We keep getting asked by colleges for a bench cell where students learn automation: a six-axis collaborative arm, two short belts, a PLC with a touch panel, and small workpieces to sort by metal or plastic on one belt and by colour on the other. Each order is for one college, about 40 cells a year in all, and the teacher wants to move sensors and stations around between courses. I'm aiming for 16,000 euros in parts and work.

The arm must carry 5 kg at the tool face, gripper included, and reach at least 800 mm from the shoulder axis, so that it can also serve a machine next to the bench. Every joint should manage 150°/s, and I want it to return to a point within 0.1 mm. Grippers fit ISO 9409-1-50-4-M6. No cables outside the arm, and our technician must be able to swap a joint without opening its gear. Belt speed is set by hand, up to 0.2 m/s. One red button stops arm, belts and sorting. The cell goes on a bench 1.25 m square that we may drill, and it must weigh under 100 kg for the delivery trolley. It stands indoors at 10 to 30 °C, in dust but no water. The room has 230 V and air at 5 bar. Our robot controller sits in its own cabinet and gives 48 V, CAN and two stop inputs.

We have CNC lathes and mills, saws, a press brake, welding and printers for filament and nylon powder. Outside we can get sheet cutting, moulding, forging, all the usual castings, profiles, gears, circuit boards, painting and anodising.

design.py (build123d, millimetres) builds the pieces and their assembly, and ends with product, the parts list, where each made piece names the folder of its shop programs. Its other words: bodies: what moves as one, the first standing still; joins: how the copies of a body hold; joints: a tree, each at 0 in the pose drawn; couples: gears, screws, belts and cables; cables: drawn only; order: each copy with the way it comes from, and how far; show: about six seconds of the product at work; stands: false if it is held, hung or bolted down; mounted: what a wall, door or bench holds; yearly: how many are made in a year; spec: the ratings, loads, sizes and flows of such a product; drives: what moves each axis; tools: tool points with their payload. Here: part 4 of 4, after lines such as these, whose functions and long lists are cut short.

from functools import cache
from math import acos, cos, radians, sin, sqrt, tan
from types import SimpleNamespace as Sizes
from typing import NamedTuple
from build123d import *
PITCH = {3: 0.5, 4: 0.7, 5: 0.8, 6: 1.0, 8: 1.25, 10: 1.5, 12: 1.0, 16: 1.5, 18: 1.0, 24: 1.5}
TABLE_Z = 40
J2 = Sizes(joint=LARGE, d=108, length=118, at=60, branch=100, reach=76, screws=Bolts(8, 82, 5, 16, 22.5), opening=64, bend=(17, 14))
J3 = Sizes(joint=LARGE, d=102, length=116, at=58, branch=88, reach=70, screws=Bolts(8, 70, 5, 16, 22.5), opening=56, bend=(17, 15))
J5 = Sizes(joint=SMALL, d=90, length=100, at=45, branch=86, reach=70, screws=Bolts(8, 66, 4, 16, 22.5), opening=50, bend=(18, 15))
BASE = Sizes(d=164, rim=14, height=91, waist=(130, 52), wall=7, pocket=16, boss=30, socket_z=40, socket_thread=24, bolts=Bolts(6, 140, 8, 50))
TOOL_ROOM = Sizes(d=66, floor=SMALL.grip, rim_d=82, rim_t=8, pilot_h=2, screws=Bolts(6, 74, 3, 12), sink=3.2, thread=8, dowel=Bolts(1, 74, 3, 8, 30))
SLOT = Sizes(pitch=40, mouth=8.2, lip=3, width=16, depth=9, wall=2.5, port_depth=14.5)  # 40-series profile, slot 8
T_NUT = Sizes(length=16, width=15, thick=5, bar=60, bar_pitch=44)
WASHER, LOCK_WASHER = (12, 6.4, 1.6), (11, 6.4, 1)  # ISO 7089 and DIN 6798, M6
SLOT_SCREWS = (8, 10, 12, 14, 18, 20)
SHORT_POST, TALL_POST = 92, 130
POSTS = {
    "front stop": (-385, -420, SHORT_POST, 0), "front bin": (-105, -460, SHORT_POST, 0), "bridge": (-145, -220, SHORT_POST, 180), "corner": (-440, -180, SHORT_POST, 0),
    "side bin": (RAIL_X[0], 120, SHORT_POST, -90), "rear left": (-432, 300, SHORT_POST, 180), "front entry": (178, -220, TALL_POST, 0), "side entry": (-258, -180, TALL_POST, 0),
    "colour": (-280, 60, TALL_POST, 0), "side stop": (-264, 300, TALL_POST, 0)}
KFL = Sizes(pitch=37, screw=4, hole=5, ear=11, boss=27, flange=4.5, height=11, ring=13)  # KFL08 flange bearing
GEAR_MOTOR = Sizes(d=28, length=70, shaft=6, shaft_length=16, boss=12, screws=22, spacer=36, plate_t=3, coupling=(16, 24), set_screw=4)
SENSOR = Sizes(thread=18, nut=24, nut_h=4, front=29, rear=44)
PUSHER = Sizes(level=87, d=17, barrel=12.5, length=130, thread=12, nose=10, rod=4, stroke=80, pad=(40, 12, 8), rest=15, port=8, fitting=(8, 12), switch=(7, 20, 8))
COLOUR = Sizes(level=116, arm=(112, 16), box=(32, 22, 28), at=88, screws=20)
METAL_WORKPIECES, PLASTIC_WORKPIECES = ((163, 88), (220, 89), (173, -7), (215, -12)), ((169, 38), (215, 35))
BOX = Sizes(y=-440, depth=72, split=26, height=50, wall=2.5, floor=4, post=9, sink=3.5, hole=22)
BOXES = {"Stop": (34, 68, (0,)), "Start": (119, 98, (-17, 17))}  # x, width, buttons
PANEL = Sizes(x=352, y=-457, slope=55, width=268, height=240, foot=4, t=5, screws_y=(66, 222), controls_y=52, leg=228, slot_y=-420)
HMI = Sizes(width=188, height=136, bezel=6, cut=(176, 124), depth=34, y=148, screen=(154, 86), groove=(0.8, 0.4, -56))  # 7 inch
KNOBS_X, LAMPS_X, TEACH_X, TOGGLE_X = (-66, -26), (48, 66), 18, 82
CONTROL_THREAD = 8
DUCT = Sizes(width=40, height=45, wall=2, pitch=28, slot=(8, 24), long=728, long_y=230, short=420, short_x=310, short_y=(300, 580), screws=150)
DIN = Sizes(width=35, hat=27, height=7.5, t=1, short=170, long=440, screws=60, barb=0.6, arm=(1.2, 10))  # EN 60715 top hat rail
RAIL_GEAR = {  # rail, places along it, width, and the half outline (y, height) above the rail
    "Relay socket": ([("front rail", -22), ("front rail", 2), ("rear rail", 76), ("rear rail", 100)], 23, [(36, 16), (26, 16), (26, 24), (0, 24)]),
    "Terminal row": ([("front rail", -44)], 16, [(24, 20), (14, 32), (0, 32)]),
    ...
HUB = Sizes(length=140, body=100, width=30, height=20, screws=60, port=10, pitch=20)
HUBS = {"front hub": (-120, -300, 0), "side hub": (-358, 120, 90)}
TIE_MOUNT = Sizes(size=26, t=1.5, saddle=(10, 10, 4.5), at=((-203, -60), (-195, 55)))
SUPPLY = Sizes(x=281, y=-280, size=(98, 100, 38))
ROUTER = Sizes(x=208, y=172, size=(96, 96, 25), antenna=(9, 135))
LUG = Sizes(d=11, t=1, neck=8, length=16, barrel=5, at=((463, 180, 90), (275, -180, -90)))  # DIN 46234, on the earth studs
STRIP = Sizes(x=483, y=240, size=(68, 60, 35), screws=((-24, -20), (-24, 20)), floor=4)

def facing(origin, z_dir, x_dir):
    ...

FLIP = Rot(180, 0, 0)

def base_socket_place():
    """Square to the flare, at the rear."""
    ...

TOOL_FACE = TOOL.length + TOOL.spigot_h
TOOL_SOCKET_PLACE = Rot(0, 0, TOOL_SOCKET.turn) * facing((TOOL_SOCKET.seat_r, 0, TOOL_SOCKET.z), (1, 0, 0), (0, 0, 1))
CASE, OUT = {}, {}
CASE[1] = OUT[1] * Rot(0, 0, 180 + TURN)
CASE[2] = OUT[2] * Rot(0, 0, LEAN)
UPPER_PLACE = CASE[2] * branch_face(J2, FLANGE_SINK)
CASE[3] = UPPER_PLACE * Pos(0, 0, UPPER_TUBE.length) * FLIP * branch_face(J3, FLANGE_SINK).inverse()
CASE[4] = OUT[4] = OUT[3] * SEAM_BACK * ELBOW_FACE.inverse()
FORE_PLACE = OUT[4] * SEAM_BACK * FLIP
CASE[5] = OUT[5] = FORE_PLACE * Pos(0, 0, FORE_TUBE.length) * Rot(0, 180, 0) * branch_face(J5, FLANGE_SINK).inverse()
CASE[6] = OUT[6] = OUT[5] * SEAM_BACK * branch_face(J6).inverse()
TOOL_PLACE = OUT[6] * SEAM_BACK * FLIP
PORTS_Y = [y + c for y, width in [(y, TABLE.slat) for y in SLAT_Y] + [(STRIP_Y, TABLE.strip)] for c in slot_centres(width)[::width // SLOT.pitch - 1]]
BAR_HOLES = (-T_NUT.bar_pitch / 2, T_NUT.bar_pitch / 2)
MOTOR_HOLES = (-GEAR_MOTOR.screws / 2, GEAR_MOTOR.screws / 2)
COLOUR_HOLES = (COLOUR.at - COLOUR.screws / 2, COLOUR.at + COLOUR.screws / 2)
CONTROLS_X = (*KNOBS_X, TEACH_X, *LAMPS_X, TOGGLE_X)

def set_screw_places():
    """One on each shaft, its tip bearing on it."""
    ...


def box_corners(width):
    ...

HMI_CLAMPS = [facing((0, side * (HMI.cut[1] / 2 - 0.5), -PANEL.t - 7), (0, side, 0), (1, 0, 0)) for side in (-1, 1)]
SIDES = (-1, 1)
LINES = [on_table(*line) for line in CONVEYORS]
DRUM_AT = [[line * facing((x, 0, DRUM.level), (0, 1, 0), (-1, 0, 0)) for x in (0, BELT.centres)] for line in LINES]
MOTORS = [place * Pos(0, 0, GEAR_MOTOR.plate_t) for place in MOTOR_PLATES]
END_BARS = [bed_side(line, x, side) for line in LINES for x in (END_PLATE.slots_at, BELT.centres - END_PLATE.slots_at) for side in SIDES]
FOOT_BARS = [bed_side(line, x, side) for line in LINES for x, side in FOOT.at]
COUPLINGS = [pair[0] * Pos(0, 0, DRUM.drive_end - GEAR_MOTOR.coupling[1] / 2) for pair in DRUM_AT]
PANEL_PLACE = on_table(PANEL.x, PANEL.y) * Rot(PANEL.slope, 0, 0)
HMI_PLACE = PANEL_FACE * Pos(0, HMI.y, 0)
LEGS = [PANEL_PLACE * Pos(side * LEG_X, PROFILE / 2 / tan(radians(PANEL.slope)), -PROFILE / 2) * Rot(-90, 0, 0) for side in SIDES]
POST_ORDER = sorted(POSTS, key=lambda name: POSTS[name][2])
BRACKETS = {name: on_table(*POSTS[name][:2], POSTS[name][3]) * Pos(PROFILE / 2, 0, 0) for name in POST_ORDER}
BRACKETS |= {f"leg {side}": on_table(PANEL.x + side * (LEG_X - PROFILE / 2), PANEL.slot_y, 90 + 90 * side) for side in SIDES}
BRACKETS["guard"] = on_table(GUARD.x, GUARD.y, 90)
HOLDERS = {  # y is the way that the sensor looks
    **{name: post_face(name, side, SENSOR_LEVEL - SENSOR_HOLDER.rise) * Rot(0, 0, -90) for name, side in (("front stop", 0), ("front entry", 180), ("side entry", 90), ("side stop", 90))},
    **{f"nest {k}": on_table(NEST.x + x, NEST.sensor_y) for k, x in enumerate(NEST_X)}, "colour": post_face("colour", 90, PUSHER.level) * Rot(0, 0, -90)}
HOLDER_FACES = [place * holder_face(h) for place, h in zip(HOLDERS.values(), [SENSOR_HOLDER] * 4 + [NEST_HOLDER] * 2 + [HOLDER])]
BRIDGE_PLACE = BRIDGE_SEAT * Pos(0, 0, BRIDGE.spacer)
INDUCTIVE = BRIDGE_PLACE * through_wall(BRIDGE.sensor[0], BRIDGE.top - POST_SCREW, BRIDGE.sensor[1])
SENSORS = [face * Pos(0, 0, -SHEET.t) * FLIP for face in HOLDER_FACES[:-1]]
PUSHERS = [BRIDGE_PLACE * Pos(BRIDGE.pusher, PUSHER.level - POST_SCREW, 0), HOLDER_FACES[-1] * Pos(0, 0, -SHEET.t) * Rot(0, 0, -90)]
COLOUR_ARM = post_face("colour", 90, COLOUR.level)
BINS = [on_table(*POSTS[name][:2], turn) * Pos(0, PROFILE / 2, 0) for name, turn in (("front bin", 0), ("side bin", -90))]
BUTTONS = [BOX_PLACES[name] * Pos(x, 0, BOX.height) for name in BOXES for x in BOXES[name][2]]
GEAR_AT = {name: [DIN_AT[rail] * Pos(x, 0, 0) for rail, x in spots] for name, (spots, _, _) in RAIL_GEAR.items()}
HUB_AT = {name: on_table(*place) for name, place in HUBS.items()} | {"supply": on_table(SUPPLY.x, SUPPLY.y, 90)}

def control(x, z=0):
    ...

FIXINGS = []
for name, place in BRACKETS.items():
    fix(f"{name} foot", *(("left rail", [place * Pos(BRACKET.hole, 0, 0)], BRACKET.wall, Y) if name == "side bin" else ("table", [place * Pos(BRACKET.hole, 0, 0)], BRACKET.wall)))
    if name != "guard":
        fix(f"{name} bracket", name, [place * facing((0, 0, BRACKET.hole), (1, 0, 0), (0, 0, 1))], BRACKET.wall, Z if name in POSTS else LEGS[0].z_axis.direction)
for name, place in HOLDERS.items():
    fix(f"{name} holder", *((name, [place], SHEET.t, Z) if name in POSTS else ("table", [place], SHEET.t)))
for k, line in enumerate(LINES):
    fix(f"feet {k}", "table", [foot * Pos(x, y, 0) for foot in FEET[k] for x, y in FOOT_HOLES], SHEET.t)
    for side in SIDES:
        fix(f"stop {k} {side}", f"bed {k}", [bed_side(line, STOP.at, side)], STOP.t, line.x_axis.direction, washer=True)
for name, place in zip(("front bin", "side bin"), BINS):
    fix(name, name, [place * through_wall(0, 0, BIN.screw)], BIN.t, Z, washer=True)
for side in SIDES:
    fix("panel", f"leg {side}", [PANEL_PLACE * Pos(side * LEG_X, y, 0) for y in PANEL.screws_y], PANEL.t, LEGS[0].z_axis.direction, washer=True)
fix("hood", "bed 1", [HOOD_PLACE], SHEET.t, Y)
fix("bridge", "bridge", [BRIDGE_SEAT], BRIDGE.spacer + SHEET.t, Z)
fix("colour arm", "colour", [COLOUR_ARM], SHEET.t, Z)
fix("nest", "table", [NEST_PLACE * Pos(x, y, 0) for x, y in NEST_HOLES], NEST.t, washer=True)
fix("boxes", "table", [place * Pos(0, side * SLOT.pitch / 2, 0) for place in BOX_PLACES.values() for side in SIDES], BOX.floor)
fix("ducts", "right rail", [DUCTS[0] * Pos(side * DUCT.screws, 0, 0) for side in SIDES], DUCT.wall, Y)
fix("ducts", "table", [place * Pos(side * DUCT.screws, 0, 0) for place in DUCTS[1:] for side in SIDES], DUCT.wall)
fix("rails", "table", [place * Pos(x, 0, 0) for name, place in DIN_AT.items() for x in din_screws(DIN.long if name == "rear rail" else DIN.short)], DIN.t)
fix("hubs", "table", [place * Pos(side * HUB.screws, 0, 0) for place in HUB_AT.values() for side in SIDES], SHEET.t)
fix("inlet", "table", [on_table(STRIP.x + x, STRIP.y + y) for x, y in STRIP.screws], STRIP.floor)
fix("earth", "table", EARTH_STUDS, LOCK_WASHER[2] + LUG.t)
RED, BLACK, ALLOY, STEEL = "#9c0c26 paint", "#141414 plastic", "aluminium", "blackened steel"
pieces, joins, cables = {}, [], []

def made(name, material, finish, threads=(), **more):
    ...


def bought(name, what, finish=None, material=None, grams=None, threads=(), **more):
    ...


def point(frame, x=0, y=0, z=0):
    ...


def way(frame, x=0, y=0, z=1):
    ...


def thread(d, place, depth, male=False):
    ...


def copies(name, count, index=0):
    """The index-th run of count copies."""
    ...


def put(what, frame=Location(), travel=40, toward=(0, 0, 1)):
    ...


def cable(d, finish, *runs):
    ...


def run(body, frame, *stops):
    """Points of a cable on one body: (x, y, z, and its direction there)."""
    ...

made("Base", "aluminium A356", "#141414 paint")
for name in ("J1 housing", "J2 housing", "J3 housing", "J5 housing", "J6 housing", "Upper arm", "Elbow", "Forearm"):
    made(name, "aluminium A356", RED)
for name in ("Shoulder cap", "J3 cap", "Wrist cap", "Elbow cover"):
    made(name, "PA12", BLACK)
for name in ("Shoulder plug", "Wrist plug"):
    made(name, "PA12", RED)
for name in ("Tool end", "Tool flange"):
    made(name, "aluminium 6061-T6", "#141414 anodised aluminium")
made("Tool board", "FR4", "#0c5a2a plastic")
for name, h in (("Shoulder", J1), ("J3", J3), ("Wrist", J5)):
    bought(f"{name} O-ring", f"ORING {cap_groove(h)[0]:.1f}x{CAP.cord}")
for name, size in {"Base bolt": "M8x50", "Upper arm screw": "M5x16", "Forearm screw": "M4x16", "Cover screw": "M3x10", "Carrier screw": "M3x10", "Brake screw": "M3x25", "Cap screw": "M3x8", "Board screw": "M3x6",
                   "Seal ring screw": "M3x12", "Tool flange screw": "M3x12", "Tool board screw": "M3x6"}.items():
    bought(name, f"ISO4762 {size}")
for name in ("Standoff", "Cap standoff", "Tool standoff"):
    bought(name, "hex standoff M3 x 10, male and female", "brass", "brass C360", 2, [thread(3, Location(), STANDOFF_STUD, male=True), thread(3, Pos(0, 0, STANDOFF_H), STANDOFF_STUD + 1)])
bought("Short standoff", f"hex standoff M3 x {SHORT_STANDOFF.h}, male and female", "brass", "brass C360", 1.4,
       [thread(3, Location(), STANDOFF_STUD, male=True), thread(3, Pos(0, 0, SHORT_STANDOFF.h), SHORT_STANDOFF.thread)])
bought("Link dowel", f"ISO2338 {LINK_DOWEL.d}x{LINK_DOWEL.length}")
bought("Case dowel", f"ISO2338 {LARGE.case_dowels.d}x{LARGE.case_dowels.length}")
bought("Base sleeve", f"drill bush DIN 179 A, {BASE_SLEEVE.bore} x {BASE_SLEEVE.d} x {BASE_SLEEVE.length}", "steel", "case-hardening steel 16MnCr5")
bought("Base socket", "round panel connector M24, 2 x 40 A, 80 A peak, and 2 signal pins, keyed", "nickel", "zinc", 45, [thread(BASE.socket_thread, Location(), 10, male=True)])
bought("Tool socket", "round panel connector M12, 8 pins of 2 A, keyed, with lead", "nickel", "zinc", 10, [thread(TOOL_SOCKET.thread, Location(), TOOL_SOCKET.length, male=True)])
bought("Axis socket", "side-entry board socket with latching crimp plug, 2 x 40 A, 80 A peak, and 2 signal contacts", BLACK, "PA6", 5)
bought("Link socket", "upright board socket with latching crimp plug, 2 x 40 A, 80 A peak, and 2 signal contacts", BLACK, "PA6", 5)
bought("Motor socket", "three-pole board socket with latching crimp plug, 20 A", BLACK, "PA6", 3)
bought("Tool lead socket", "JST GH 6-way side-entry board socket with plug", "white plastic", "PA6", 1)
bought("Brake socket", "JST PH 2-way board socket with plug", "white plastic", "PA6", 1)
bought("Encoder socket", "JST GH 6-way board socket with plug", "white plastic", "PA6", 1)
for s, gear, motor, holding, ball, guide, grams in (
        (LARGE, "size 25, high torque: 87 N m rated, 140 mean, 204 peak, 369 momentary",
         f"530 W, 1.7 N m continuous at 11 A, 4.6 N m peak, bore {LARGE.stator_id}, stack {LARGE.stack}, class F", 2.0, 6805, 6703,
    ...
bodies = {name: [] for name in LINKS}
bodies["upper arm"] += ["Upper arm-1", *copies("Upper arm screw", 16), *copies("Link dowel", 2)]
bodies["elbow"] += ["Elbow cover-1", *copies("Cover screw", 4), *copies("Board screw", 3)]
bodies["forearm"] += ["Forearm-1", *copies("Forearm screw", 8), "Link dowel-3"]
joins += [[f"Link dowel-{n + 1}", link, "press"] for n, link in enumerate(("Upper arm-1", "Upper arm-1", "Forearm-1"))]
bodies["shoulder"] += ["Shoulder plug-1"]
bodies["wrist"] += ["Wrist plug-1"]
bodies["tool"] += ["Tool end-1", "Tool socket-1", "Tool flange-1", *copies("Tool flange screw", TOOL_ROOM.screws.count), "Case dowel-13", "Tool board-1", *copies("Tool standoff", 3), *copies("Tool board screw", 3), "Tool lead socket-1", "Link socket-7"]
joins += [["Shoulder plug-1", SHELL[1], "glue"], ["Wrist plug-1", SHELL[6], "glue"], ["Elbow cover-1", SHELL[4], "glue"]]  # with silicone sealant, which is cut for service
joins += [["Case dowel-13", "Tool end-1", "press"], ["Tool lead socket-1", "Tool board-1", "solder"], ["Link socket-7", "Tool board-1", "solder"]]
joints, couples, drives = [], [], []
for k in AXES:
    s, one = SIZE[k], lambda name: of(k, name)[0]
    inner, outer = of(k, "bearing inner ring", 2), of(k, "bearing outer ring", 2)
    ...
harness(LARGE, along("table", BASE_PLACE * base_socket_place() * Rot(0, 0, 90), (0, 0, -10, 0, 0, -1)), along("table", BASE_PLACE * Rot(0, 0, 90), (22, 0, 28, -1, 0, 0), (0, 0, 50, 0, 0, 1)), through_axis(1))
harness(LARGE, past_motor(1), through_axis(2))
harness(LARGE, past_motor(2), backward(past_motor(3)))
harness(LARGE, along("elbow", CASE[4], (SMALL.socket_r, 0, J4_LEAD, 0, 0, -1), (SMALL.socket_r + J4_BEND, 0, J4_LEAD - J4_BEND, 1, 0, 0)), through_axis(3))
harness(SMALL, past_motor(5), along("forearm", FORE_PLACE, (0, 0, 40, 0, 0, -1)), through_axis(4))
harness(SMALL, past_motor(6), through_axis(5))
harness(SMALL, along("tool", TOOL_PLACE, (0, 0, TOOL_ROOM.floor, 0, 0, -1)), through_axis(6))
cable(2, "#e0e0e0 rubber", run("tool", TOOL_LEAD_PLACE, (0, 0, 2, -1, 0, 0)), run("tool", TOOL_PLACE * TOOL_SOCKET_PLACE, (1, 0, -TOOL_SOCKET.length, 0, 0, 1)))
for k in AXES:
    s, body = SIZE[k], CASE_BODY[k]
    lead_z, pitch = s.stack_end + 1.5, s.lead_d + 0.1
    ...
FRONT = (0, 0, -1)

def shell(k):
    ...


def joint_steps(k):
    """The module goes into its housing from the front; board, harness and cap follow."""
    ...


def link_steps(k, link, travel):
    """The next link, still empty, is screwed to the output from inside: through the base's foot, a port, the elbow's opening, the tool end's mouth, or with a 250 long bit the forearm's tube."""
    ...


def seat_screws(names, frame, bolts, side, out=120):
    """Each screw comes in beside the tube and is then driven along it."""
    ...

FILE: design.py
arm_order = [
    {"group": "shoulder", "steps": [
        shell(2), {"put": ["@J2 housing"]}, *joint_steps(2), shell(1), *link_steps(2, "@J1 housing", 150), put(["Shoulder plug-1"], CASE[2], 20, FRONT), *joint_steps(1),
        {"group": "base", "steps": [{"put": ["Base-1"]}, put(["Base socket-1"], base_socket_place(), 30)]}, *link_steps(1, "@base", 110)]},
    put(copies("Base sleeve", 6)), put(["@shoulder"], travel=60),
    # J1 is turned by hand to bring the driver over the bolt that lies under the shoulder.
    *({"put": [name], "path": [[0, 0, 60], [200 * v for v in way(spot, 1, 0, 0)]]} for name, spot in zip(copies("Base bolt", 6), BASE.bolts.at(0))),
    {"group": "upper arm", "steps": [{"put": ["Upper arm-1"]}, put(["Link dowel-1"], UPPER_PLACE, 15, FRONT), put(["Link dowel-2"], UPPER_PLACE, 15)]},
    put(["@upper arm"], UPPER_PLACE, 30), *seat_screws(copies("Upper arm screw", 8), UPPER_PLACE, J2.screws, 1),
    {"group": "J3 joint", "steps": [shell(3), {"put": ["@J3 housing"]}, *joint_steps(3)]},
    put(["@J3 joint"], UPPER_PLACE, 30), *seat_screws(copies("Upper arm screw", 8, 1), UPPER_PLACE, J3.screws, -1),
    shell(4), *link_steps(3, "@J4 housing", 150), *joint_steps(4),
    {"group": "forearm", "steps": [{"put": ["Forearm-1"]}, put(["Link dowel-3"], FORE_PLACE, 15)]}, *link_steps(4, "@forearm", 250),
    {"group": "wrist", "steps": [
        shell(5), {"put": ["@J5 housing"]}, *joint_steps(5), shell(6), *link_steps(5, "@J6 housing", 130), put(["Wrist plug-1"], CASE[5], 20, FRONT), *joint_steps(6),
        {"group": "tool end", "steps": [{"put": ["Tool end-1"]}, put(["Case dowel-13"], TOOL_PLACE, 20), put(["Tool socket-1"], TOOL_PLACE * TOOL_SOCKET_PLACE, 20)]},
        *link_steps(6, "@tool end", 60), put(copies("Tool standoff", 3), TOOL_PLACE, 50),
        {"group": "tool board", "steps": [{"put": ["Tool board-1"]}, put(["Link socket-7"], TOOL_PLACE, 15, FRONT), put(["Tool lead socket-1"], TOOL_PLACE, 15)]},
        put(["@tool board"], TOOL_PLACE, 50), put(copies("Tool board screw", 3), TOOL_PLACE, 40), put(["Tool flange-1"], TOOL_PLACE, 30), put(copies("Tool flange screw", TOOL_ROOM.screws.count), TOOL_PLACE, 30)]},
    put(["@wrist"], FORE_PLACE, 30), *seat_screws(copies("Forearm screw", 8), FORE_PLACE, J5.screws, -1, 50)]


# ================================================================ the cell: pieces, bodies, joints, wiring and order
ANODISED, WHITE, GREY, ZINC = "anodised aluminium", "white plastic", "#8c8f8a plastic", "zinc steel"
PITCH |= {BOX.hole: 1.0}
for name in ("Slat", "Arm slat", "Rear strip", "Left rail", "Right rail", "Short post", "Tall post", "Panel leg", "Conveyor bed"):
    made(name, "aluminium 6063-T6", ANODISED)
for name in ("Conveyor foot", "Sensor holder", "Nest holder", "Pusher holder", "Colour arm", "Motor plate"):
    made(name, "stainless steel 304", "stainless steel")
for name in ("Sensor bridge", "Belt hood"):
    made(name, "aluminium 5052-H32", "white paint")
for name in ("Bin back", "Bin side", "Bin front", "Bin floor", "Stop cheek", "Stop bar", "End guard", "Bridge spacer", "Panel plate", "Nest plate"):
    made(name, "acrylic", WHITE)
for name in ("Drive drum", "Idler drum"):
    made(name, "stainless steel 303", "stainless steel")
made("Backing plate", "mild steel S235", ZINC)
made("Bearing plate", "acrylic", "clear")
made("Pusher pad", "acetal (POM)", WHITE)
made("Workpiece", "acetal (POM)", WHITE)
made("Metal workpiece", "aluminium 6061-T6", ALLOY)
for name, size in {"Rail screw": "M6x45", "Bearing screw": "M4x12", "Tension screw": "M6x16", "Foot screw": "M6x10", "Spacer screw": "M4x10", "Gear motor screw": "M3x8", "Guard screw": "M5x14",
                   "Colour sensor screw": "M3x8", "Lid screw": "M3x30", "Clamp screw": "M4x12", **{f"Slot screw {n}": f"M6x{n}" for n in SLOT_SCREWS}}.items():
    bought(name, f"ISO4762 {size}", ZINC)
HERE, NUT_THREAD = Location(), SLOT.lip + T_NUT.thick - 0.5
bought("T-nut", "T-slot nut M6, slot 8", ZINC, "mild steel S235", 9, [thread(6, Pos(0, 0, -0.5), NUT_THREAD)])
bought("Nut bar", "T-slot nut bar 2 x M6, slot 8", ZINC, "mild steel S235", 38, [thread(6, Pos(x, 0, -0.5), NUT_THREAD) for x in BAR_HOLES])
bought("End cap", "end cap for 40 x 40 profile", BLACK, "PA6", 5)
bought("Corner bracket", "die-cast corner bracket 32 x 32 x 28", ALLOY, "aluminium A380", 22)
bought("Belt", "endless PVC conveyor belt 70 x 1443 x 1.5", "#14502a rubber", "rubber", 180)
bought("Flange bearing", "flange bearing KFL08, 8 mm bore", "zinc", "zinc", 24)
bought("Flange bearing ring", "flange bearing KFL08, 8 mm bore", "steel", "bearing steel 100Cr6", 8)
bought("Motor spacer", "hex spacer M4 x 36, male and female", ZINC, "free-cutting steel 11SMnPb30", 15, [thread(KFL.screw, HERE, 12, male=True), thread(KFL.screw, Pos(0, 0, GEAR_MOTOR.spacer), 10)])
bought("Gear motor", "planetary gear motor 28 mm, 24 V 12 W, 200 rpm, 0.4 N m", BLACK, "mild steel S235", 170, [thread(3, Pos(x, 0, 0) * FLIP, 7) for x in MOTOR_HOLES])
bought("Gear motor shaft", "planetary gear motor 28 mm, 24 V 12 W, 200 rpm, 0.4 N m", "steel", "steel C45", 6)
bought("Coupling", "beam coupling 6 to 8 mm with set screws", ALLOY, "aluminium 6061-T6", 11, [thread(3, spot, GEAR_MOTOR.set_screw) for spot in set_screw_places()])
bought("Tension washer", "ISO7089 M6", ZINC)
bought("Slot washer", "ISO7089 M6", ZINC)
for name in ("Earth lock washer", "Bonding washer"):
    bought(name, "serrated lock washer DIN 6798 A, M6", ZINC, "mild steel S235")
bought("Tie mount", "self-adhesive cable tie mount 26 x 26", WHITE, "PA6")
bought("Earth lug", "crimp ring lug DIN 46234, M6, 2.5 mm2", "nickel", "brass C360")
bought("Set screw", f"ISO4026 M3x{GEAR_MOTOR.set_screw}")
bought("Slot cover", "cover strip for slot 8", "#b4b6b6 plastic", "PP")
bought("Barrel sensor", "photoelectric sensor M18, 24 V, PNP", "nickel", "brass C360", 50, [thread(SENSOR.thread, HERE, 12, male=True)])
bought("Inductive sensor", "inductive sensor M18, 8 mm on all metals, 24 V, PNP", "nickel", "brass C360", 45, [thread(SENSOR.thread, HERE, 10, male=True)])
bought("Inductive sensor end", "inductive sensor M18, 8 mm on all metals, 24 V, PNP", "#1878d0 plastic", "PA6", 3)
bought("Colour sensor", "colour sensor 24 V with teach input", BLACK, "ABS", 30, [thread(3, Pos(x - COLOUR.at, 0, 0) * FLIP, 8) for x in COLOUR_HOLES])
bought("Pusher", "air cylinder ISO 6432, 10 x 80, double acting, non-rotating rod, 5 bar, with fittings and reed switches", "stainless steel", "stainless steel 304", 60, [thread(PUSHER.thread, Pos(0, 0, PUSHER.nose), PUSHER.nose, male=True)])
bought("Pusher rod", "air cylinder ISO 6432, 10 x 80, double acting, non-rotating rod, 5 bar, with fittings and reed switches", "chrome", "stainless steel 304", 18, [thread(PUSHER.rod, Pos(0, 0, PUSHER.rest + PUSHER.pad[2]), PUSHER.pad[2], male=True)])
for name, d, height, finish, material in (("Sensor nut", SENSOR.thread, SENSOR.nut_h, "nickel", "brass C360"), ("Pusher nut", PUSHER.thread, 5, ZINC, "mild steel S235"),
                                          ("Button nut", BOX.hole, 5, BLACK, "PA6"), ("Control nut", CONTROL_THREAD, 2.5, "nickel", "brass C360")):
    bought(name, f"panel nut M{d}, as sold with its unit", finish, material, None, [thread(d, Pos(0, 0, height), height)])
for name, (_, width, buttons) in BOXES.items():
    what = f"push-button enclosure, {len(buttons)} x 22 mm, with cable gland"
    bought(f"{name} box", what, "#2c2e30 plastic", "ABS", None, [thread(3, Pos(x, y, BOX.split), 12) for x, y in box_corners(width)])
    bought(f"{name} box lid", what, "#e4e4e6 plastic", "ABS")
BUTTON_THREAD = [thread(BOX.hole, HERE, 14, male=True)]
bought("Mushroom body", "emergency stop button 22 mm, 2 NC, 24 V 3 A, latching", BLACK, "PA6", 30, BUTTON_THREAD)
bought("Mushroom", "emergency stop button 22 mm, 2 NC, 24 V 3 A, latching", "#d42828 plastic", "PA6", 10)
bought("Button body", "push button 22 mm, 24 V 3 A", "chrome", "zinc", 35, BUTTON_THREAD)
bought("Red button", "push button 22 mm, 24 V 3 A", "#a81020 plastic", "PA6", 3)
bought("Green button", "push button 22 mm, 24 V 3 A", "#089060 plastic", "PA6", 3)
bought("Touch panel", "7 inch touch panel, 24 V 7 W, RS-485", "#262828 plastic", "ABS", 600, [thread(4, spot, 9) for spot in HMI_CLAMPS])
bought("Touch screen", "7 inch touch panel, 24 V 7 W, RS-485", "#6878b0 plastic", "glass", 50)
bought("Panel clamp", "mounting clamp for a touch panel", ZINC, "mild steel S235", 12)
bought("Speed control", "potentiometer 10k, three leads", ZINC, "zinc", 12, [thread(CONTROL_THREAD, HERE, 9, male=True)])
bought("Speed knob", "fluted knob for a 6 mm shaft", BLACK, "ABS", 5)
for name, what, finish in (("Teach button", "miniature push button 24 V 1 A", "#b02020 plastic"), ("Lamp", "pilot lamp 24 V LED", "#f01818 plastic"), ("Power switch", "toggle switch 24 V 3 A", "nickel")):
    bought(name, what, finish, "brass C360", 6, [thread(CONTROL_THREAD, HERE, 16, male=True)])
for name, length in (("Long duct", DUCT.long), ("Cross duct", DUCT.short)):
    for part in (name, f"{name} cover"):
        bought(part, f"slotted wiring duct 40 x 45, {length} long", GREY, "PVC")
for name, length in (("Short DIN rail", DIN.short), ("Long DIN rail", DIN.long)):
    bought(name, f"DIN rail EN 60715 35 x 7.5, {length} long", ZINC, "galvanised steel DX51D")
for name, what, finish, grams in (
        ("Relay socket", "plug-in relay 24 V, 2 x 5 A, with rail socket", BLACK, 45), ("Relay", "plug-in relay 24 V, 2 x 5 A, with rail socket", "#b8b088 plastic", 35),
        ("Terminal row", "three rail terminals 2.5 mm2: live, neutral and earth", GREY, 30), ("Terminal strip", "twelve two-tier rail terminals 2.5 mm2, 24 ways", "#242838 plastic", 150),
        ("Panel terminals", "terminal box for a rail, 24 V 4 A: 24 screw clamps, bridged 24 V and 0 V rows, and a trunk of 16 cores", "#242838 plastic", 150), ("Earth terminal", "earth terminal 6 mm2 that clamps its rail", "#8cb020 plastic", 20),
        ("Safety relay", "emergency stop relay 24 V, category 4: two channels with cross-fault detection, monitored reset, four force-guided contacts of 6 A", "#e8c410 plastic", 190),
        ("Belt controller", "PWM speed controller for a brushed motor, 24 V 5 A, current limit set to 1.5 A, top-speed trimmer set to 0.2 m/s at the belt, potentiometer and run inputs", "#34383c plastic", 85),
        ("Rail socket", "rail socket 230 V with plug-in adapter 9 V 0.6 A", "#e0ded4 plastic", 90), ("Adapter", "rail socket 230 V with plug-in adapter 9 V 0.6 A", BLACK, 70),
        ("PLC", "PLC 24 V, 16 inputs, 16 outputs, RS-485, Ethernet", "#34383c plastic", 380), ("Valve block", "manifold with two 5/2 solenoid valves 24 V 2 W, with throttles", BLACK, 320),
        ("Breaker", "residual current breaker 230 V 6 A, 30 mA", "#e0ded4 plastic", 190), ("Rail supply", "rail power supply 230 V to 24 V 3 A", "#5c5e5c plastic", 480),
        ("Rail supply front", "rail power supply 230 V to 24 V 3 A", "#2890a0 plastic", 15), ("Breakout board", "D-sub 25 breakout module with plug", "#14783c plastic", 90),
        ("D-sub plug", "D-sub 25 breakout module with plug", "#c0beb0 plastic", 35), ("Sensor hub", "terminal box with nine M8 sockets, 24 V 4 A", BLACK, 110),
        ("Motor supply", "enclosed power supply 230 V to 24 V 3.2 A", ALLOY, 330), ("Router", "Wi-Fi router 9 V 5 W", WHITE, 160),
        ("Mains socket", "mains inlet box 230 V with 6 A fuse, cord grips, and the cord's plug", WHITE, 90), ("Mains plug", "mains inlet box 230 V with 6 A fuse, cord grips, and the cord's plug", BLACK, 45)):
    bought(name, what, finish, "ABS V0" if finish != ALLOY else "aluminium 5052-H32", grams)

GEAR_COPIES = {name: copies(name, len(spots)) for name, (spots, _, _) in RAIL_GEAR.items()}
TOPS = {"Relay socket": "Relay", "Rail socket": "Adapter", "Rail supply": "Rail supply front", "Breakout board": "D-sub plug"}
RAIL_COPY = {"front rail": "Short DIN rail-1", "side rail": "Short DIN rail-2", "panel rail": "Short DIN rail-3", "rear rail": "Long DIN rail-1"}
SHORT_POSTS = sum(height == SHORT_POST for _, _, height, _ in POSTS.values())
POST_COPY = dict(zip(POST_ORDER, copies("Short post", SHORT_POSTS) + copies("Tall post", len(POSTS) - SHORT_POSTS))) | {f"leg {side}": name for side, name in zip(SIDES, copies("Panel leg", 2))}
CAPPED = [*POST_COPY.values(), "Left rail-1", "Left rail-1", "Right rail-1", "Right rail-1"]
joins += [[f"End cap-{k + 1}", host, "press"] for k, host in enumerate(CAPPED)]
joins += [[copy, RAIL_COPY[rail], "snap"] for name, (spots, _, _) in RAIL_GEAR.items() for copy, (rail, _) in zip(GEAR_COPIES[name], spots)]
joins += [["Slot cover-1", "Slat-1", "snap"], ["Touch screen-1", "Touch panel-1", "glue"], ["Router-1", "Slat-3", "rests"], ["Workpiece-3", "Bin floor-1", "rests"]]
joins += [[name, "Arm slat-1", "rests"] for name in copies("Workpiece", 2) + copies("Metal workpiece", 4)] + [[name, "Arm slat-1", "glue"] for name in copies("Tie mount", 2)]

for k in (1, 2):
    sides, rings = copies("Bin side", 2, k - 1), copies("Flange bearing ring", 4, k - 1)
    joins += [[f"Bin {a}-{k}", b, "glue"] for a in ("back", "front", "floor") for b in sides] + [[f"Stop bar-{k}", cheek, "glue"] for cheek in copies("Stop cheek", 2, k - 1)]
    joins += [[name, f"{'Drive' if n < 2 else 'Idler'} drum-{k}", "press"] for n, name in enumerate(rings)] + [[f"Speed knob-{k}", f"Speed control-{k}", "press"]]
    line = ("front", "side")[k - 1]
    bodies[f"{line} drum"] = [f"Drive drum-{k}", f"Coupling-{k}", f"Gear motor shaft-{k}", *copies("Set screw", 2, k - 1), *rings[:2]]
    bodies[f"{line} idler"] = [f"Idler drum-{k}", *rings[2:]]
    bodies[f"{line} pusher"] = [f"Pusher rod-{k}", f"Pusher pad-{k}"]
    joints += [{"name": f"{line} {name}", "type": "hinge", "on": "table", "moves": f"{line} {name}", "at": point(axis), "axis": way(axis)} for name, axis in zip(("drum", "idler"), DRUM_AT[k - 1])]
    joints.append({"name": f"{line} pusher", "type": "slide", "on": "table", "moves": f"{line} pusher", "at": point(PUSHERS[k - 1]), "axis": way(PUSHERS[k - 1]), "range": [0, PUSHER.stroke]})
    couples.append({"follows": f"{line} idler", "drive": f"{line} drum", "between": [f"Idler drum-{k}", f"Drive drum-{k}"], "belt": f"Belt-{k}"})
    drives += [{"joint": f"{line} drum", "by": [f"Gear motor-{k}", f"Gear motor shaft-{k}"], "rated": 0.4, "peak": 1.2, "speed": 1200},
               {"joint": f"{line} pusher", "by": [f"Pusher-{k}", f"Pusher rod-{k}"], "rated": 30, "peak": 39, "speed": 300}]
for name, copy, place in zip(("emergency stop", "stop button", "start button"), ("Mushroom-1", "Red button-1", "Green button-1"), BUTTONS):
    bodies[name] = [copy]
    joints.append({"name": name, "type": "slide", "on": "table", "moves": name, "at": point(place), "axis": [0, 0, -1], "range": [0, 3]})


def lead(d, finish, *corners):
    """A cable on the table, straight between its corners and bent round each; z counts from the table top."""
    spots = [Vector(x, y, TABLE_Z + z) for x, y, z in corners]
    headings = [(b - a).normalized() for a, b in zip(spots, spots[1:])]
    stops = [(spots[0], headings[0])]
    for spot, before, after in zip(spots[1:], headings, headings[1:]):
        reach = 3.2 * d * tan(radians(before.get_angle(after)) / 2)
        stops += [(spot - before * reach, before), (spot + after * reach, after)]
    cable(d, finish, run("table", HERE, *((*spot, *heading) for spot, heading in stops + [(spots[-1], headings[-1])])))


def end_of(place, z):
    """The corners where a lead leaves a piece along its axis."""
    return [(x, y, height - TABLE_Z) for x, y, height in (point(place, z=z), point(place, z=z + (14 if z > 0 else -14)))]


def down(corners, z=2):
    return [*corners, (*corners[-1][:2], z)]


def port(hub, number, side):
    """The corners where a lead enters a port of a hub."""
    place = HUB_AT[hub] * Pos((number - 3) * HUB.pitch, 0, HUB.height / 2) * Rot(-90 * side, 0, 0)
    return end_of(place, HUB.width / 2 + HUB.port)[::-1]


def terminal(name, x, side, copy=0):
    """The corners where a wire enters a terminal of the gear on a rail."""
    return end_of(GEAR_AT[name][copy] * Pos(x, 0, DIN.height + 8) * Rot(-90 * side, 0, 0), RAIL_GEAR[name][2][0][0])[::-1]


SIGNAL, POWER, AIR, PALE = "#1c1c1c rubber", "#28283c rubber", "#1c64c8 plastic", "#d8d6c8 rubber"
EARTH = "green and yellow rubber"
SENSOR_END = SENSOR.rear - 2
lead(3, SIGNAL, *down(end_of(SENSORS[0], SENSOR_END), 44), (-318, -420, 30), (-318, -420, -6.8), (-18, -420, -6.8), (-18, -420, 6), (-18, -380, 6), (-44, -380, 6), (-44, -341, 10), *port("front hub", 5, -1))
lead(3, SIGNAL, *down(end_of(SENSORS[1], SENSOR_END)), (133, -256, 2), *port("front hub", 5, 1))
lead(3, SIGNAL, *end_of(INDUCTIVE, 50), (-150, -262, 150), (-160, -248, 115), (-160, -248, 10), port("front hub", 1, 1)[1])
lead(4, POWER, *down(end_of(MOTORS[0], GEAR_MOTOR.length)), (-494, -264, 2), (150, -264, 2), (215, -360, 2), (342, -360, 2), (342, -290, 15.5), terminal("Belt controller", -12, -1, 0)[1])
lead(4, POWER, *down(end_of(MOTORS[1], GEAR_MOTOR.length)), (-150, 540, 2), (80, 580, 10), (550, 580, 10), (550, -146, 10), (404, -146, 15.5), terminal("Belt controller", 12, 1, 1)[1])
lead(5, "#e8c410 rubber", (46, -400, 16), (46, -378, 16), (200, -378, 5), (420, -378, 4), (420, -300, 15.5), terminal("Safety relay", -4, -1)[1])
lead(5, "#e8c410 rubber", terminal("Safety relay", 6, 1)[1], (430, -152, 15.5), (544, -152, 32), (544, 340, 32), (544, 412, 15.5), terminal("Breakout board", 15, -1, 0)[1])
lead(3, SIGNAL, *down(end_of(SENSORS[2], SENSOR_END)), (-308, -110, 2), (-308, 40, 2), (-319, 55, 10), *port("side hub", 1, -1))
lead(3, SIGNAL, *down(end_of(SENSORS[3], SENSOR_END)), (-306, 345, 2), (-306, 140, 10), port("side hub", 4, -1)[1])
lead(3, SIGNAL, (-352, 93, COLOUR.level), (-312, 93, COLOUR.level), (-312, 128, COLOUR.level), (-312, 128, 40), (-312, 120, 10), port("side hub", 3, -1)[1])
for k in (4, 5):
    last = terminal("Panel terminals", 8 * k - 56, 1)[1]
    lead(3, SIGNAL, *end_of(SENSORS[k], SENSOR_END), (last[0], -120, 2), (last[0], -170, last[2]), last)
lead(4, SIGNAL, (131, -400, 16), (131, -372, 12), (443, -372, 4), (443, -290, 15.5), terminal("Panel terminals", -27, -1)[1])
lead(4, SIGNAL, *end_of(HMI_PLACE, -HMI.depth), (449, -285, 15.5), terminal("Panel terminals", -21, -1)[1])
for k, x in enumerate(KNOBS_X):
    for n, colour in enumerate(("#c02020 rubber", "#e0c020 rubber", SIGNAL)):
        last = terminal("Belt controller", 4 * n + 2, -1, k)[1]
        lead(1.5, colour, *end_of(control(x + 2 * n - 2), -PANEL.t - 10), (last[0], -345, last[2]), last)
for k, x in enumerate(CONTROLS_X[2:]):
    for n, colour in enumerate(("#c02020 rubber", SIGNAL)):
        last = terminal("Panel terminals", 10 * k + 5 * n - 14, -1)[1]
        first = end_of(control(x + 3 * n - 1.5), -PANEL.t - 11)
        lead(2, colour, *first, (first[0][0], -350, 26), (last[0], -290, 24), last)
for place, corners, socket in ((PUSHERS[0], [(-120, -246, 10)], port("front hub", 3, 1)), (PUSHERS[1], [(-296, 100, 10)], port("side hub", 2, -1))):  # the reed switches
    lead(3, SIGNAL, *down(end_of(place * facing((0, 0, -30), (1, 0, 0), (0, 0, 1)), PUSHER.barrel / 2 + PUSHER.switch[0]), 10), *corners, socket[1])
lead(6, SIGNAL, port("front hub", 4, 1)[1], (-100, -185, 4), (-170, -185, 4), (*TIE_MOUNT.at[0], 7.5), (*TIE_MOUNT.at[1], 7.5), (-195, 160, 4), (-195, 370, 4), (40, 370, 4), terminal("PLC", -30, -1)[1])
lead(5, SIGNAL, port("side hub", 5, -1)[1], (-290, 160, 10), (-203, 190, 3), (-203, 384, 3), (25, 384, 12), terminal("PLC", -45, -1)[1])
lead(7.4, SIGNAL, terminal("Panel terminals", 18, 1)[1], (488, -162, 15.5), (538, -162, 20), (538, 552, 20), (490, 552, 20), (420, 532, 16), terminal("Terminal strip", 22, 1)[1])
lead(4, POWER, (300, -230, 20), (300, -160, 15.5), (418, -160, 15.5), terminal("Safety relay", -6, 1)[1])
for k, x in enumerate((316, 308)):  # 0 V goes straight to the belt controllers
    last = terminal("Belt controller", -12, 1, k)[1]
    lead(3, SIGNAL, (x, -230, 20), (x, -168 + 3 * k, 24), (last[0], -168 + 3 * k, last[2]), last)
lead(5, POWER, (250, -230, 20), (250, -150, 3), (530, -150, 12), (530, 132, 16), (312, 132, 15.5), terminal("Terminal row", -4, -1)[1])
for (x, y, turn), start in zip(LUG.at, (STRIP.y - STRIP.size[1] / 2, SUPPLY.y + SUPPLY.size[1] / 2)):
    level = LOCK_WASHER[2] + LUG.barrel / 2
    lead(3.6, EARTH, (x, start, level), (x, y + LUG.length * turn / 90, level))
lead(3.6, EARTH, (506, STRIP.y + STRIP.size[1] / 2, 26), (506, 343, 26), (149, 343, 26), (149, 400, 15.5), terminal("Earth terminal", 0, -1)[1])
lead(6, SIGNAL, (491, STRIP.y, 73), (505, STRIP.y, 110), (575, STRIP.y, 80), (585, STRIP.y, -30))
lead(4, POWER, (478, STRIP.y + STRIP.size[1] / 2, 20), (478, 338, 20), (263, 338, 15.5), terminal("Breaker", 9, -1)[1])
lead(4, POWER, terminal("Breaker", -9, -1)[1], (245, 356, 15.5), (311, 356, 15.5), terminal("Terminal row", -5, 1)[1])
lead(3, SIGNAL, (400, 198, 66), (400, 172, 60), (400, 160, 2), (290, 150, 2), (280, 160, 12), (ROUTER.x + ROUTER.size[0] / 2, 160, 12))
lead(4, PALE, (198, ROUTER.y + ROUTER.size[1] / 2, 14), (198, 350, 14), (115, 350, 16), terminal("PLC", 45, -1)[1])
for start, end, y, colour in (  # loops between two terminals on one side of a rail
        (("Terminal row", 4, -1), ("Rail socket", 0, -1), 168, "#28283c"), (("Rail supply", 0, 1), ("Terminal strip", -22, 1), 542, "#c02020"),
        (("Terminal strip", -8, 1), ("PLC", 20, 1), 548, "#2040a0"), (("Terminal strip", -26, -1), ("Relay socket", 4, -1, 3), 388, "#c02020"),
        (("Terminal strip", -20, -1), ("Relay socket", 4, -1, 2), 382, "#c02020"), (("Relay socket", -4, -1, 3), ("PLC", 10, -1), 394, "#c02020"),
        (("Relay socket", 0, 1, 2), ("Valve block", 10, 1), 528, "#c02020"), (("PLC", 50, 1), ("Valve block", -10, 1), 528, "#1c1c1c"),
        (("Safety relay", 8, -1), ("Panel terminals", 28, -1), -280, "#2040a0"), (("Safety relay", -9, -1), ("Belt controller", -4, -1, 1), -278, "#c02020"),
        (("Belt controller", -12, -1, 1), ("Belt controller", -4, -1, 0), -274, "#c02020"), (("Belt controller", 0, 1, 0), ("Panel terminals", -2, 1), -168, "#2040a0"),
        (("Belt controller", 0, 1, 1), ("Panel terminals", -8, 1), -169, "#2040a0")):
    first, last = terminal(*start)[1], terminal(*end)[1]
    lead(3, f"{colour} rubber", first, (first[0], y, first[2]), (last[0], y, last[2]), last)
for k, x in enumerate((0, 4)):
    first, last = terminal("Relay socket", x, 1, k)[1], terminal("Terminal strip", 8 * k - 6, -1)[1]
    lead(3, SIGNAL, first, (first[0], 362 - 8 * k, first[2]), (last[0], 362 - 8 * k, last[2]), last)
lead(3, SIGNAL, terminal("Terminal strip", 22, -1)[1], (420, 397, 15.5), terminal("Breakout board", 0, 1, 0)[1])
for x in (-8, 8):
    lead(4, SIGNAL, (254 + x, 450, 69.5), (254 + x, 450, 135 + x), (300, 400, 140 + x), (348 + x, 370, 70), (348 + x, 370, 16), terminal("Rail supply", x, -1)[1])
for k, y in enumerate((397, 483)):
    lead(6, PALE, (488, y, 61.5), (488, y, 100), (530, y, 110), (580, y, 70), (585, y, -30))
    lead(4, PALE, terminal("Breakout board", 36 * SIDES[k], 1, k)[1], (425, y + 36 * SIDES[k], 16), (385, y + 54 * SIDES[k], 16), (100, y + 54 * SIDES[k], 16), terminal("PLC", 30, SIDES[k])[1])
AIR_PORTS = [[end_of(place * facing((0, 0, z), (1, 0, 0), (0, 0, 1)), PUSHER.d / 2 + PUSHER.fitting[1])[::-1] for z in (PUSHER.port - PUSHER.length, -PUSHER.port)] for place in PUSHERS]
for start, (near, fitting) in (
        (((186, 440, 57.5), (186, 440, 128), (180, 335, 122), (156, 262, 70), (144, 232, 3), (138, 160, 3), (-140, 160, 3)), AIR_PORTS[1][0]),
        (((176, 440, 57.5), (176, 440, 120), (172, 335, 114), (162, 262, 76), (151, 232, 3), (145, 167, 3), (-250, 167, 3)), AIR_PORTS[1][1]),
        (((206, 440, 57.5), (206, 440, 112), (198, 335, 104), (148, 262, 62), (136, 232, 3), (130, 120, 3), (-100, 120, 3), (-100, -80, 3)), AIR_PORTS[0][0]),
        (((216, 440, 57.5), (216, 440, 104), (208, 335, 96), (140, 262, 56), (128, 232, 3), (123, 113, 3), (-94, 113, 3), (-94, -70, 3), (-66, -110, 3)), AIR_PORTS[0][1])):
    lead(4, AIR, *start, *down([near], 3)[::-1], fitting)
lead(6, AIR, (186, 480, 57.5), (186, 480, 135), (200, 610, 90), (200, 625, -30))

LEFT, RIGHT, NEAR, FAR = (-1, 0, 0), (1, 0, 0), (0, -1, 0), (0, 1, 0)


def nuts(host):
    return [f"T-nut-{n + 1}" for n, f in enumerate(FIXINGS) if f.host == host]


def screwed(what, travel=25):
    """The step that drives the slot screws of one piece."""
    chosen = [f for f in FIXINGS if f.what == what]
    return put([f"Slot screw {f.length}-{[id(g) for g in FIXINGS if g.length == f.length].index(id(f)) + 1}" for f in chosen], chosen[0].place, travel)


def washered(what, travel=25):
    """The steps that lay the washers on one piece and drive its screws."""
    washers = {f"Slot washer-{n + 1}": f.place for n, f in enumerate(g for g in FIXINGS if g.washer) if f.what == what}
    return [lifted(list(washers), next(iter(washers.values())), 20, rise=60), screwed(what, travel)]


def post_steps(name, *more):
    """A post or panel leg with its nuts, bracket, cap and what more it carries is built aside and screwed down."""
    axis, n = (HERE if name in POSTS else LEGS[0]), list(POST_COPY).index(name) + 1
    return [{"group": f"{name} post", "steps": [{"put": [POST_COPY[name]]}, put(nuts(name), axis, 250), put([f"Corner bracket-{n}"], BRACKETS[name], 40, (1, 0, 0)), screwed(f"{name} bracket", 45),
                                                put([f"End cap-{n}"], axis, 15), *more]},
            lifted([f"@{name} post"], HERE, 105, LEFT) if name == "bridge" else put([f"@{name} post"], travel=50), screwed(f"{name} foot", 260)]


def conveyor_steps(k):
    line, motor, n = LINES[k], MOTORS[k], k + 1
    plates, housings, rings, screws = (copies(name, count, k) for name, count in (("Bearing plate", 4), ("Flange bearing", 4), ("Flange bearing ring", 4), ("Bearing screw", 6)))
    feet, cheeks = copies("Foot screw", 6, k), copies("Stop cheek", 2, k)
    bars = copies("Nut bar", 4, k) + copies("Nut bar", len(END_BARS + FOOT_BARS))[len(END_BARS) + 3 * k:][:3]

    def side_steps(i, fasteners):
        out = (0, SIDES[i], 0)
        washers, tension = (names[2 * i:2 * i + 2] + names[2 * i + 4:2 * i + 6] for names in (copies("Tension washer", 8, k), copies("Tension screw", 8, k)))
        return [put(names, line, 45, out) for names in (plates[i::2], washers, tension, [housings[i], rings[i]], [housings[i + 2], rings[i + 2]], fasteners)]

    return [{"group": f"belt motor {n}", "steps": [{"put": [f"Motor plate-{n}"]}, put([f"Gear motor-{n}", f"Gear motor shaft-{n}"], motor, 25), put(copies("Gear motor screw", 2, k), motor, 30, FRONT)]},
            {"group": f"belt stop {n}", "steps": [{"put": [f"Stop bar-{n}"]}, put(cheeks, travel=10, toward=FRONT)]},
            {"group": f"conveyor {n}", "steps": [
                {"put": [f"Conveyor bed-{n}"]}, put(bars + nuts(f"bed {k}"), line, 700, (1, 0, 0)), *side_steps(0, screws[:2] + screws[2:4]),
                put([f"Drive drum-{n}", f"Idler drum-{n}"], line, 130, (0, 1, 0)), put([f"Belt-{n}"], line, 130, (0, 1, 0)), *side_steps(1, copies("Motor spacer", 2, k) + screws[4:]),
                put([f"Coupling-{n}"], motor, 40), put([f"@belt motor {n}"], motor, 25), put(copies("Spacer screw", 2, k), motor, 90), put(copies("Set screw", 2, k), COUPLINGS[k], 60, (1, 0, 0)), put([f"@belt stop {n}"], travel=40),
                *(step for side in SIDES for step in washered(f"stop {k} {side}", 130)), *([put(["Belt hood-1"], travel=60), screwed("hood", 130)] if k else [])]},
            put(copies("Conveyor foot", 3, k), travel=90), screwed(f"feet {k}", 90), put([f"@conveyor {n}"], travel=120),
            lifted(feet[:4], line, 12, (0, 1, 0)), lifted(feet[4:], line, 12, (0, -1, 0))]


def lifted(what, frame, travel, toward=(0, 0, 1), rise=160):
    """Comes down from above, then goes home along its own axis."""
    return {"put": what, "path": [[travel * v for v in way(frame, *toward)], [0, 0, rise]]}


def holder_steps(k, name):
    """On a post the holder is screwed on first, and its sensor or pusher then goes through it."""
    face, n = HOLDER_FACES[k], k + 1
    if name not in POSTS:
        return [{"group": name, "steps": [{"put": [f"Nest holder-{n - 4}"]}, put([f"Barrel sensor-{n}"], face, 60, FRONT), put([f"Sensor nut-{n}"], face)]}, put([f"@{name}"], travel=60), screwed(f"{name} holder", 60)]
    steps = [put(["Pusher holder-1" if name == "colour" else f"Sensor holder-{n}"], travel=150), screwed(f"{name} holder", 30)]
    if name == "colour":
        return steps + [lifted(["Pusher-2", "Pusher rod-2"], face, 24, FRONT, 60), {"put": ["Pusher nut-2"], "path": [[-9, 0, 0], [0, 0, 3], [-13, 0, 0], [0, 0, 160]]}, put(["Pusher pad-2"], face, 150)]
    return steps + [lifted([f"Barrel sensor-{n}"], face, SENSOR.front + 4, FRONT, 45), lifted([f"Sensor nut-{n}"], face, SENSOR.front + 0.5)]


def bin_steps(k, name):
    place, n, sides = BINS[k], k + 1, copies("Bin side", 2, k)
    return [{"group": name, "steps": [{"put": [f"Bin floor-{n}"]}, put([f"Bin front-{n}"], place, 15, (0, 1, 0)), put(sides[:1], place, 15, (-1, 0, 0)), put(sides[1:], place, 15, (1, 0, 0)),
                                      put([f"Bin back-{n}"], place, 15, (0, -1, 0))]}, put([f"@{name}"], travel=150), *washered(name, 90)]


def box_steps(k, name):
    buttons = [("Mushroom body-1", "Mushroom-1")] if name == "Stop" else [("Button body-1", "Red button-1"), ("Button body-2", "Green button-1")]
    return [{"group": f"{name} lid", "steps": [{"put": [f"{name} box lid-1"]}, *(put(list(pair)) for pair in buttons), put(copies("Button nut", 3)[k:2 * k + 1], toward=FRONT)]},
            put([f"@{name} lid"], travel=60), put(copies("Lid screw", 4, k))]


SLATS = ["Slat-1", "Slat-2", "Arm slat-1", "Slat-3", "Slat-4", "Rear strip-1"]
RAIL_CAPS = copies("End cap", len(CAPPED))[-4:]
table_order = [
    {"put": ["Backing plate-1"]}, *(put([name]) for name in SLATS[2:] + SLATS[1::-1]), put(nuts("table"), travel=1100, toward=RIGHT),
    *(step for n, (rail, side) in enumerate((("Left rail-1", LEFT), ("Right rail-1", RIGHT)))
      for step in (put([rail], toward=side), put(copies("Bonding washer", len(PORTS_Y), n), toward=side), put(copies("Rail screw", len(PORTS_Y), n), travel=70, toward=side))),
    put(nuts("left rail") + nuts("right rail"), travel=1100, toward=FAR), put(RAIL_CAPS[::2], toward=FAR), put(RAIL_CAPS[1::2], toward=NEAR)]
panel_order = [
    {"group": "panel", "steps": [
        {"put": ["Panel plate-1"]}, put(["Touch panel-1", "Touch screen-1"], PANEL_PLACE, 50), *(put([f"Panel clamp-{k + 1}"], HMI_PLACE * spot, 60) for k, spot in enumerate(HMI_CLAMPS)),
        *(put([f"Clamp screw-{k + 1}"], HMI_PLACE * spot, 120) for k, spot in enumerate(HMI_CLAMPS)), put(copies("Speed control", 2), PANEL_PLACE, 50, FRONT),
        put(copies("Control nut", 2), PANEL_PLACE, 25), put(copies("Speed knob", 2), PANEL_PLACE, 25), put(["Teach button-1", *copies("Lamp", 2), "Power switch-1"], PANEL_PLACE, 30),
        put(copies("Control nut", 6)[2:], PANEL_PLACE, 50, FRONT)]},
    *post_steps("leg -1"), *post_steps("leg 1"), put(["@panel"], PANEL_PLACE, 120), *washered("panel", 60)]
electrics_order = [
    put([*copies("Sensor hub", len(HUBS)), "Motor supply-1"], travel=60), screwed("hubs", 60), put(["Long duct-1"], travel=60), put(copies("Cross duct", 2), travel=60), screwed("ducts", 60),
    put(["Long duct cover-1"]), put(copies("Cross duct cover", 2)), put(list(RAIL_COPY.values()), travel=60), screwed("rails", 60),
    *(put([copy] + ([f"{TOPS[name]}-{n + 1}"] if name in TOPS else []), travel=100) for name in RAIL_GEAR for n, copy in enumerate(GEAR_COPIES[name])),
    put(copies("Earth lock washer", 2)), put(copies("Earth lug", 2)), screwed("earth"), put(["Router-1"], travel=60), put(["Mains socket-1", "Mains plug-1"], travel=60), screwed("inlet", 90)]
cell_order = [
    *electrics_order, put(["Slot cover-1"]), put(copies("Tie mount", 2), travel=20), *(step for name in POST_ORDER[:-1] if name != "bridge" for step in post_steps(name)), *bin_steps(0, "front bin"), *bin_steps(1, "side bin"), *conveyor_steps(0), *conveyor_steps(1),
    *post_steps(POST_ORDER[-1]),
    put([f"Corner bracket-{len(BRACKETS)}"]), screwed("guard foot", 60), put(["End guard-1"], travel=100), put(["Guard screw-1"], toward=FAR, travel=60),
    *post_steps("bridge", *(put([name], BRIDGE_PLACE, 30) for name in ("Bridge spacer-1", "Sensor bridge-1")), screwed("bridge", 120),
                put(["Pusher-1", "Pusher rod-1"], PUSHERS[0], 40, FRONT), put(["Pusher nut-1"], PUSHERS[0], 120), put(["Pusher pad-1"], PUSHERS[0], 120),
                put(["Inductive sensor-1", "Inductive sensor end-1"]), put([f"Sensor nut-{len(SENSORS) + 1}"], travel=60, toward=FRONT)),
    *(step for k, name in enumerate(HOLDERS) for step in holder_steps(k, name)), put(["Nest plate-1"]), *washered("nest"),
    {"group": "colour head", "steps": [{"put": ["Colour arm-1"]}, put(["Colour sensor-1"], COLOUR_ARM), put(copies("Colour sensor screw", 2), COLOUR_ARM, toward=FRONT)]},
    put(["@colour head"], travel=60), screwed("colour arm", 60), put(["Stop box-1", "Start box-1"], travel=60), screwed("boxes", 60),
    *box_steps(0, "Stop"), *box_steps(1, "Start"), *panel_order, put(copies("Workpiece", len(PLASTIC_WORKPIECES) + 1) + copies("Metal workpiece", len(METAL_WORKPIECES)), travel=110)]

product = {
    "name": "Robot arm training workstation",
    "yearly": 40,
    "pieces": pieces,
    "bodies": bodies,
    "joins": joins,
    "joints": joints,
    "couples": couples,
    "drives": drives,
    "tools": [{"on": "Tool flange-1", "at": point(TOOL_PLACE, z=TOOL_FACE), "payload_kg": 5}],
    "stands": False,

    "mounted": ["Backing plate-1"],  # its four M10 take J1's 200 N m with 190 N each, and the same tipping moment with 720 N
    # Supply rails:
    #   230 V, 6 A: fused inlet, then the residual current breaker; from it to the rail supply, and by the terminal row to the motor supply and
    #     the router's adapter. Earth, 2.5 mm2, goes to two studs on the table and to both mains DIN rails; the serrated washers under the
    #     side rails' screws bond both rails and every slat.
    #   24 V, 3 A, 1.6 A drawn: rail supply to the terminal strip; from it to the PLC and the relays, and by the trunks to panel, sensors and lamps.
    #   24 V, 3.2 A: motor supply, safety relay, the two belt controllers, and a lead of its own to each belt motor: 0.5 A rated, limited to 1.5 A.
    #   48 V, 16 A mean: the arm's controller, in a cabinet of its own, through the base socket and the harness to the six drive boards. At peak torque
    #     J1 to J3 take 17 A each and J4 to J6 5 A, 66 A if all at once. Plugs bear 40 A, and 80 A for 2 s; the cores are FEP, 4 mm2 as far as J4's
    #     board and 1.5 mm2 beyond; the large boards bear 40 A without a pause, and the small ones 16 A.
    #   24 V, 0.5 A: the tool board makes it from 48 V behind a 1 A fuse; the tool socket has this, two outputs and two inputs, and neither bus nor CAN.
    #   Air, 5 bar: from the shop's line to the valve block, one tube to each end of each pusher.
    # In each joint the drive board feeds the motor (three-phase bridge, motor socket), the brake (switched 24 V mean, brake socket) and both
    # encoders (5 V and SPI, encoder socket); CAN runs with the supply in the harness, and ends on the tool board.
    # Inputs: the front belt's sensors and reed switches by the front hub and the side belt's by the side hub, each by its trunk to the PLC. Nest sensors,
    # buttons, lamps, switch and touch panel have each their own panel terminals; a trunk of 16 cores goes on to the terminal strip: 24 V, 0 V, RS-485 (2),
    # start, stop, teach, lamps (2), nests (2), belt run (2), valve feed, safety relay's state and a spare. Each speed knob has three leads to its belt
    # controller. The PLC halts a belt under its sensor before it fires the pusher, through a rear relay. The two front relays pass signals to and from the arm.
    # Both contacts of the emergency stop go by a yellow four-core lead to the safety relay, which the start button resets. Two of its contacts go by a
    # second yellow lead and the D-sub to the controller's two stop inputs; the third cuts the belts and the fourth the valves. The controller ramps the
    # arm down, then cuts the 48 V, so that the brakes close at rest; if the power fails they close at speed with 200 and 50 N m, within the gears' peak.
    "cables": cables,
    "order": table_order + arm_order + cell_order,
    "show": [
        {"move": {"J2": -8, "J3": 50, "J5": 72, "front drum": -360}, "seconds": 1},
        {"move": {"J1": -37, "J2": -31, "J3": 49, "J5": 48, "J6": 90, "front drum": -720, "front pusher": PUSHER.stroke}, "seconds": 1},
        {"move": {"J1": -50, "J2": -10, "J3": 70, "J4": 45, "J5": 80, "front pusher": 0}, "seconds": 0.8},
        {"move": {"J1": -60, "J2": -17, "J3": 35, "J4": 0, "J5": 48, "J6": -90, "side drum": -360}, "seconds": 0.8},
        {"move": {"J1": -10, "J2": -5, "J3": 60, "J4": -45, "J5": 80, "side drum": -720, "side pusher": PUSHER.stroke}, "seconds": 0.8},
        {"move": {"J1": 33, "J2": -14, "J3": 30, "J4": 0, "J5": 46, "J6": 180, "side pusher": 0}, "seconds": 0.8},
        {"move": {"J1": 0, "J2": -4, "J3": 45, "J5": 40, "J6": 0}, "seconds": 0.6},
        {"move": {"J2": 0, "J3": 0, "J5": 0}, "seconds": 0.6}],
    "spec": {"grams": 90000},  # the arm's 23 kg and an estimate of the table with all that stands on it
}
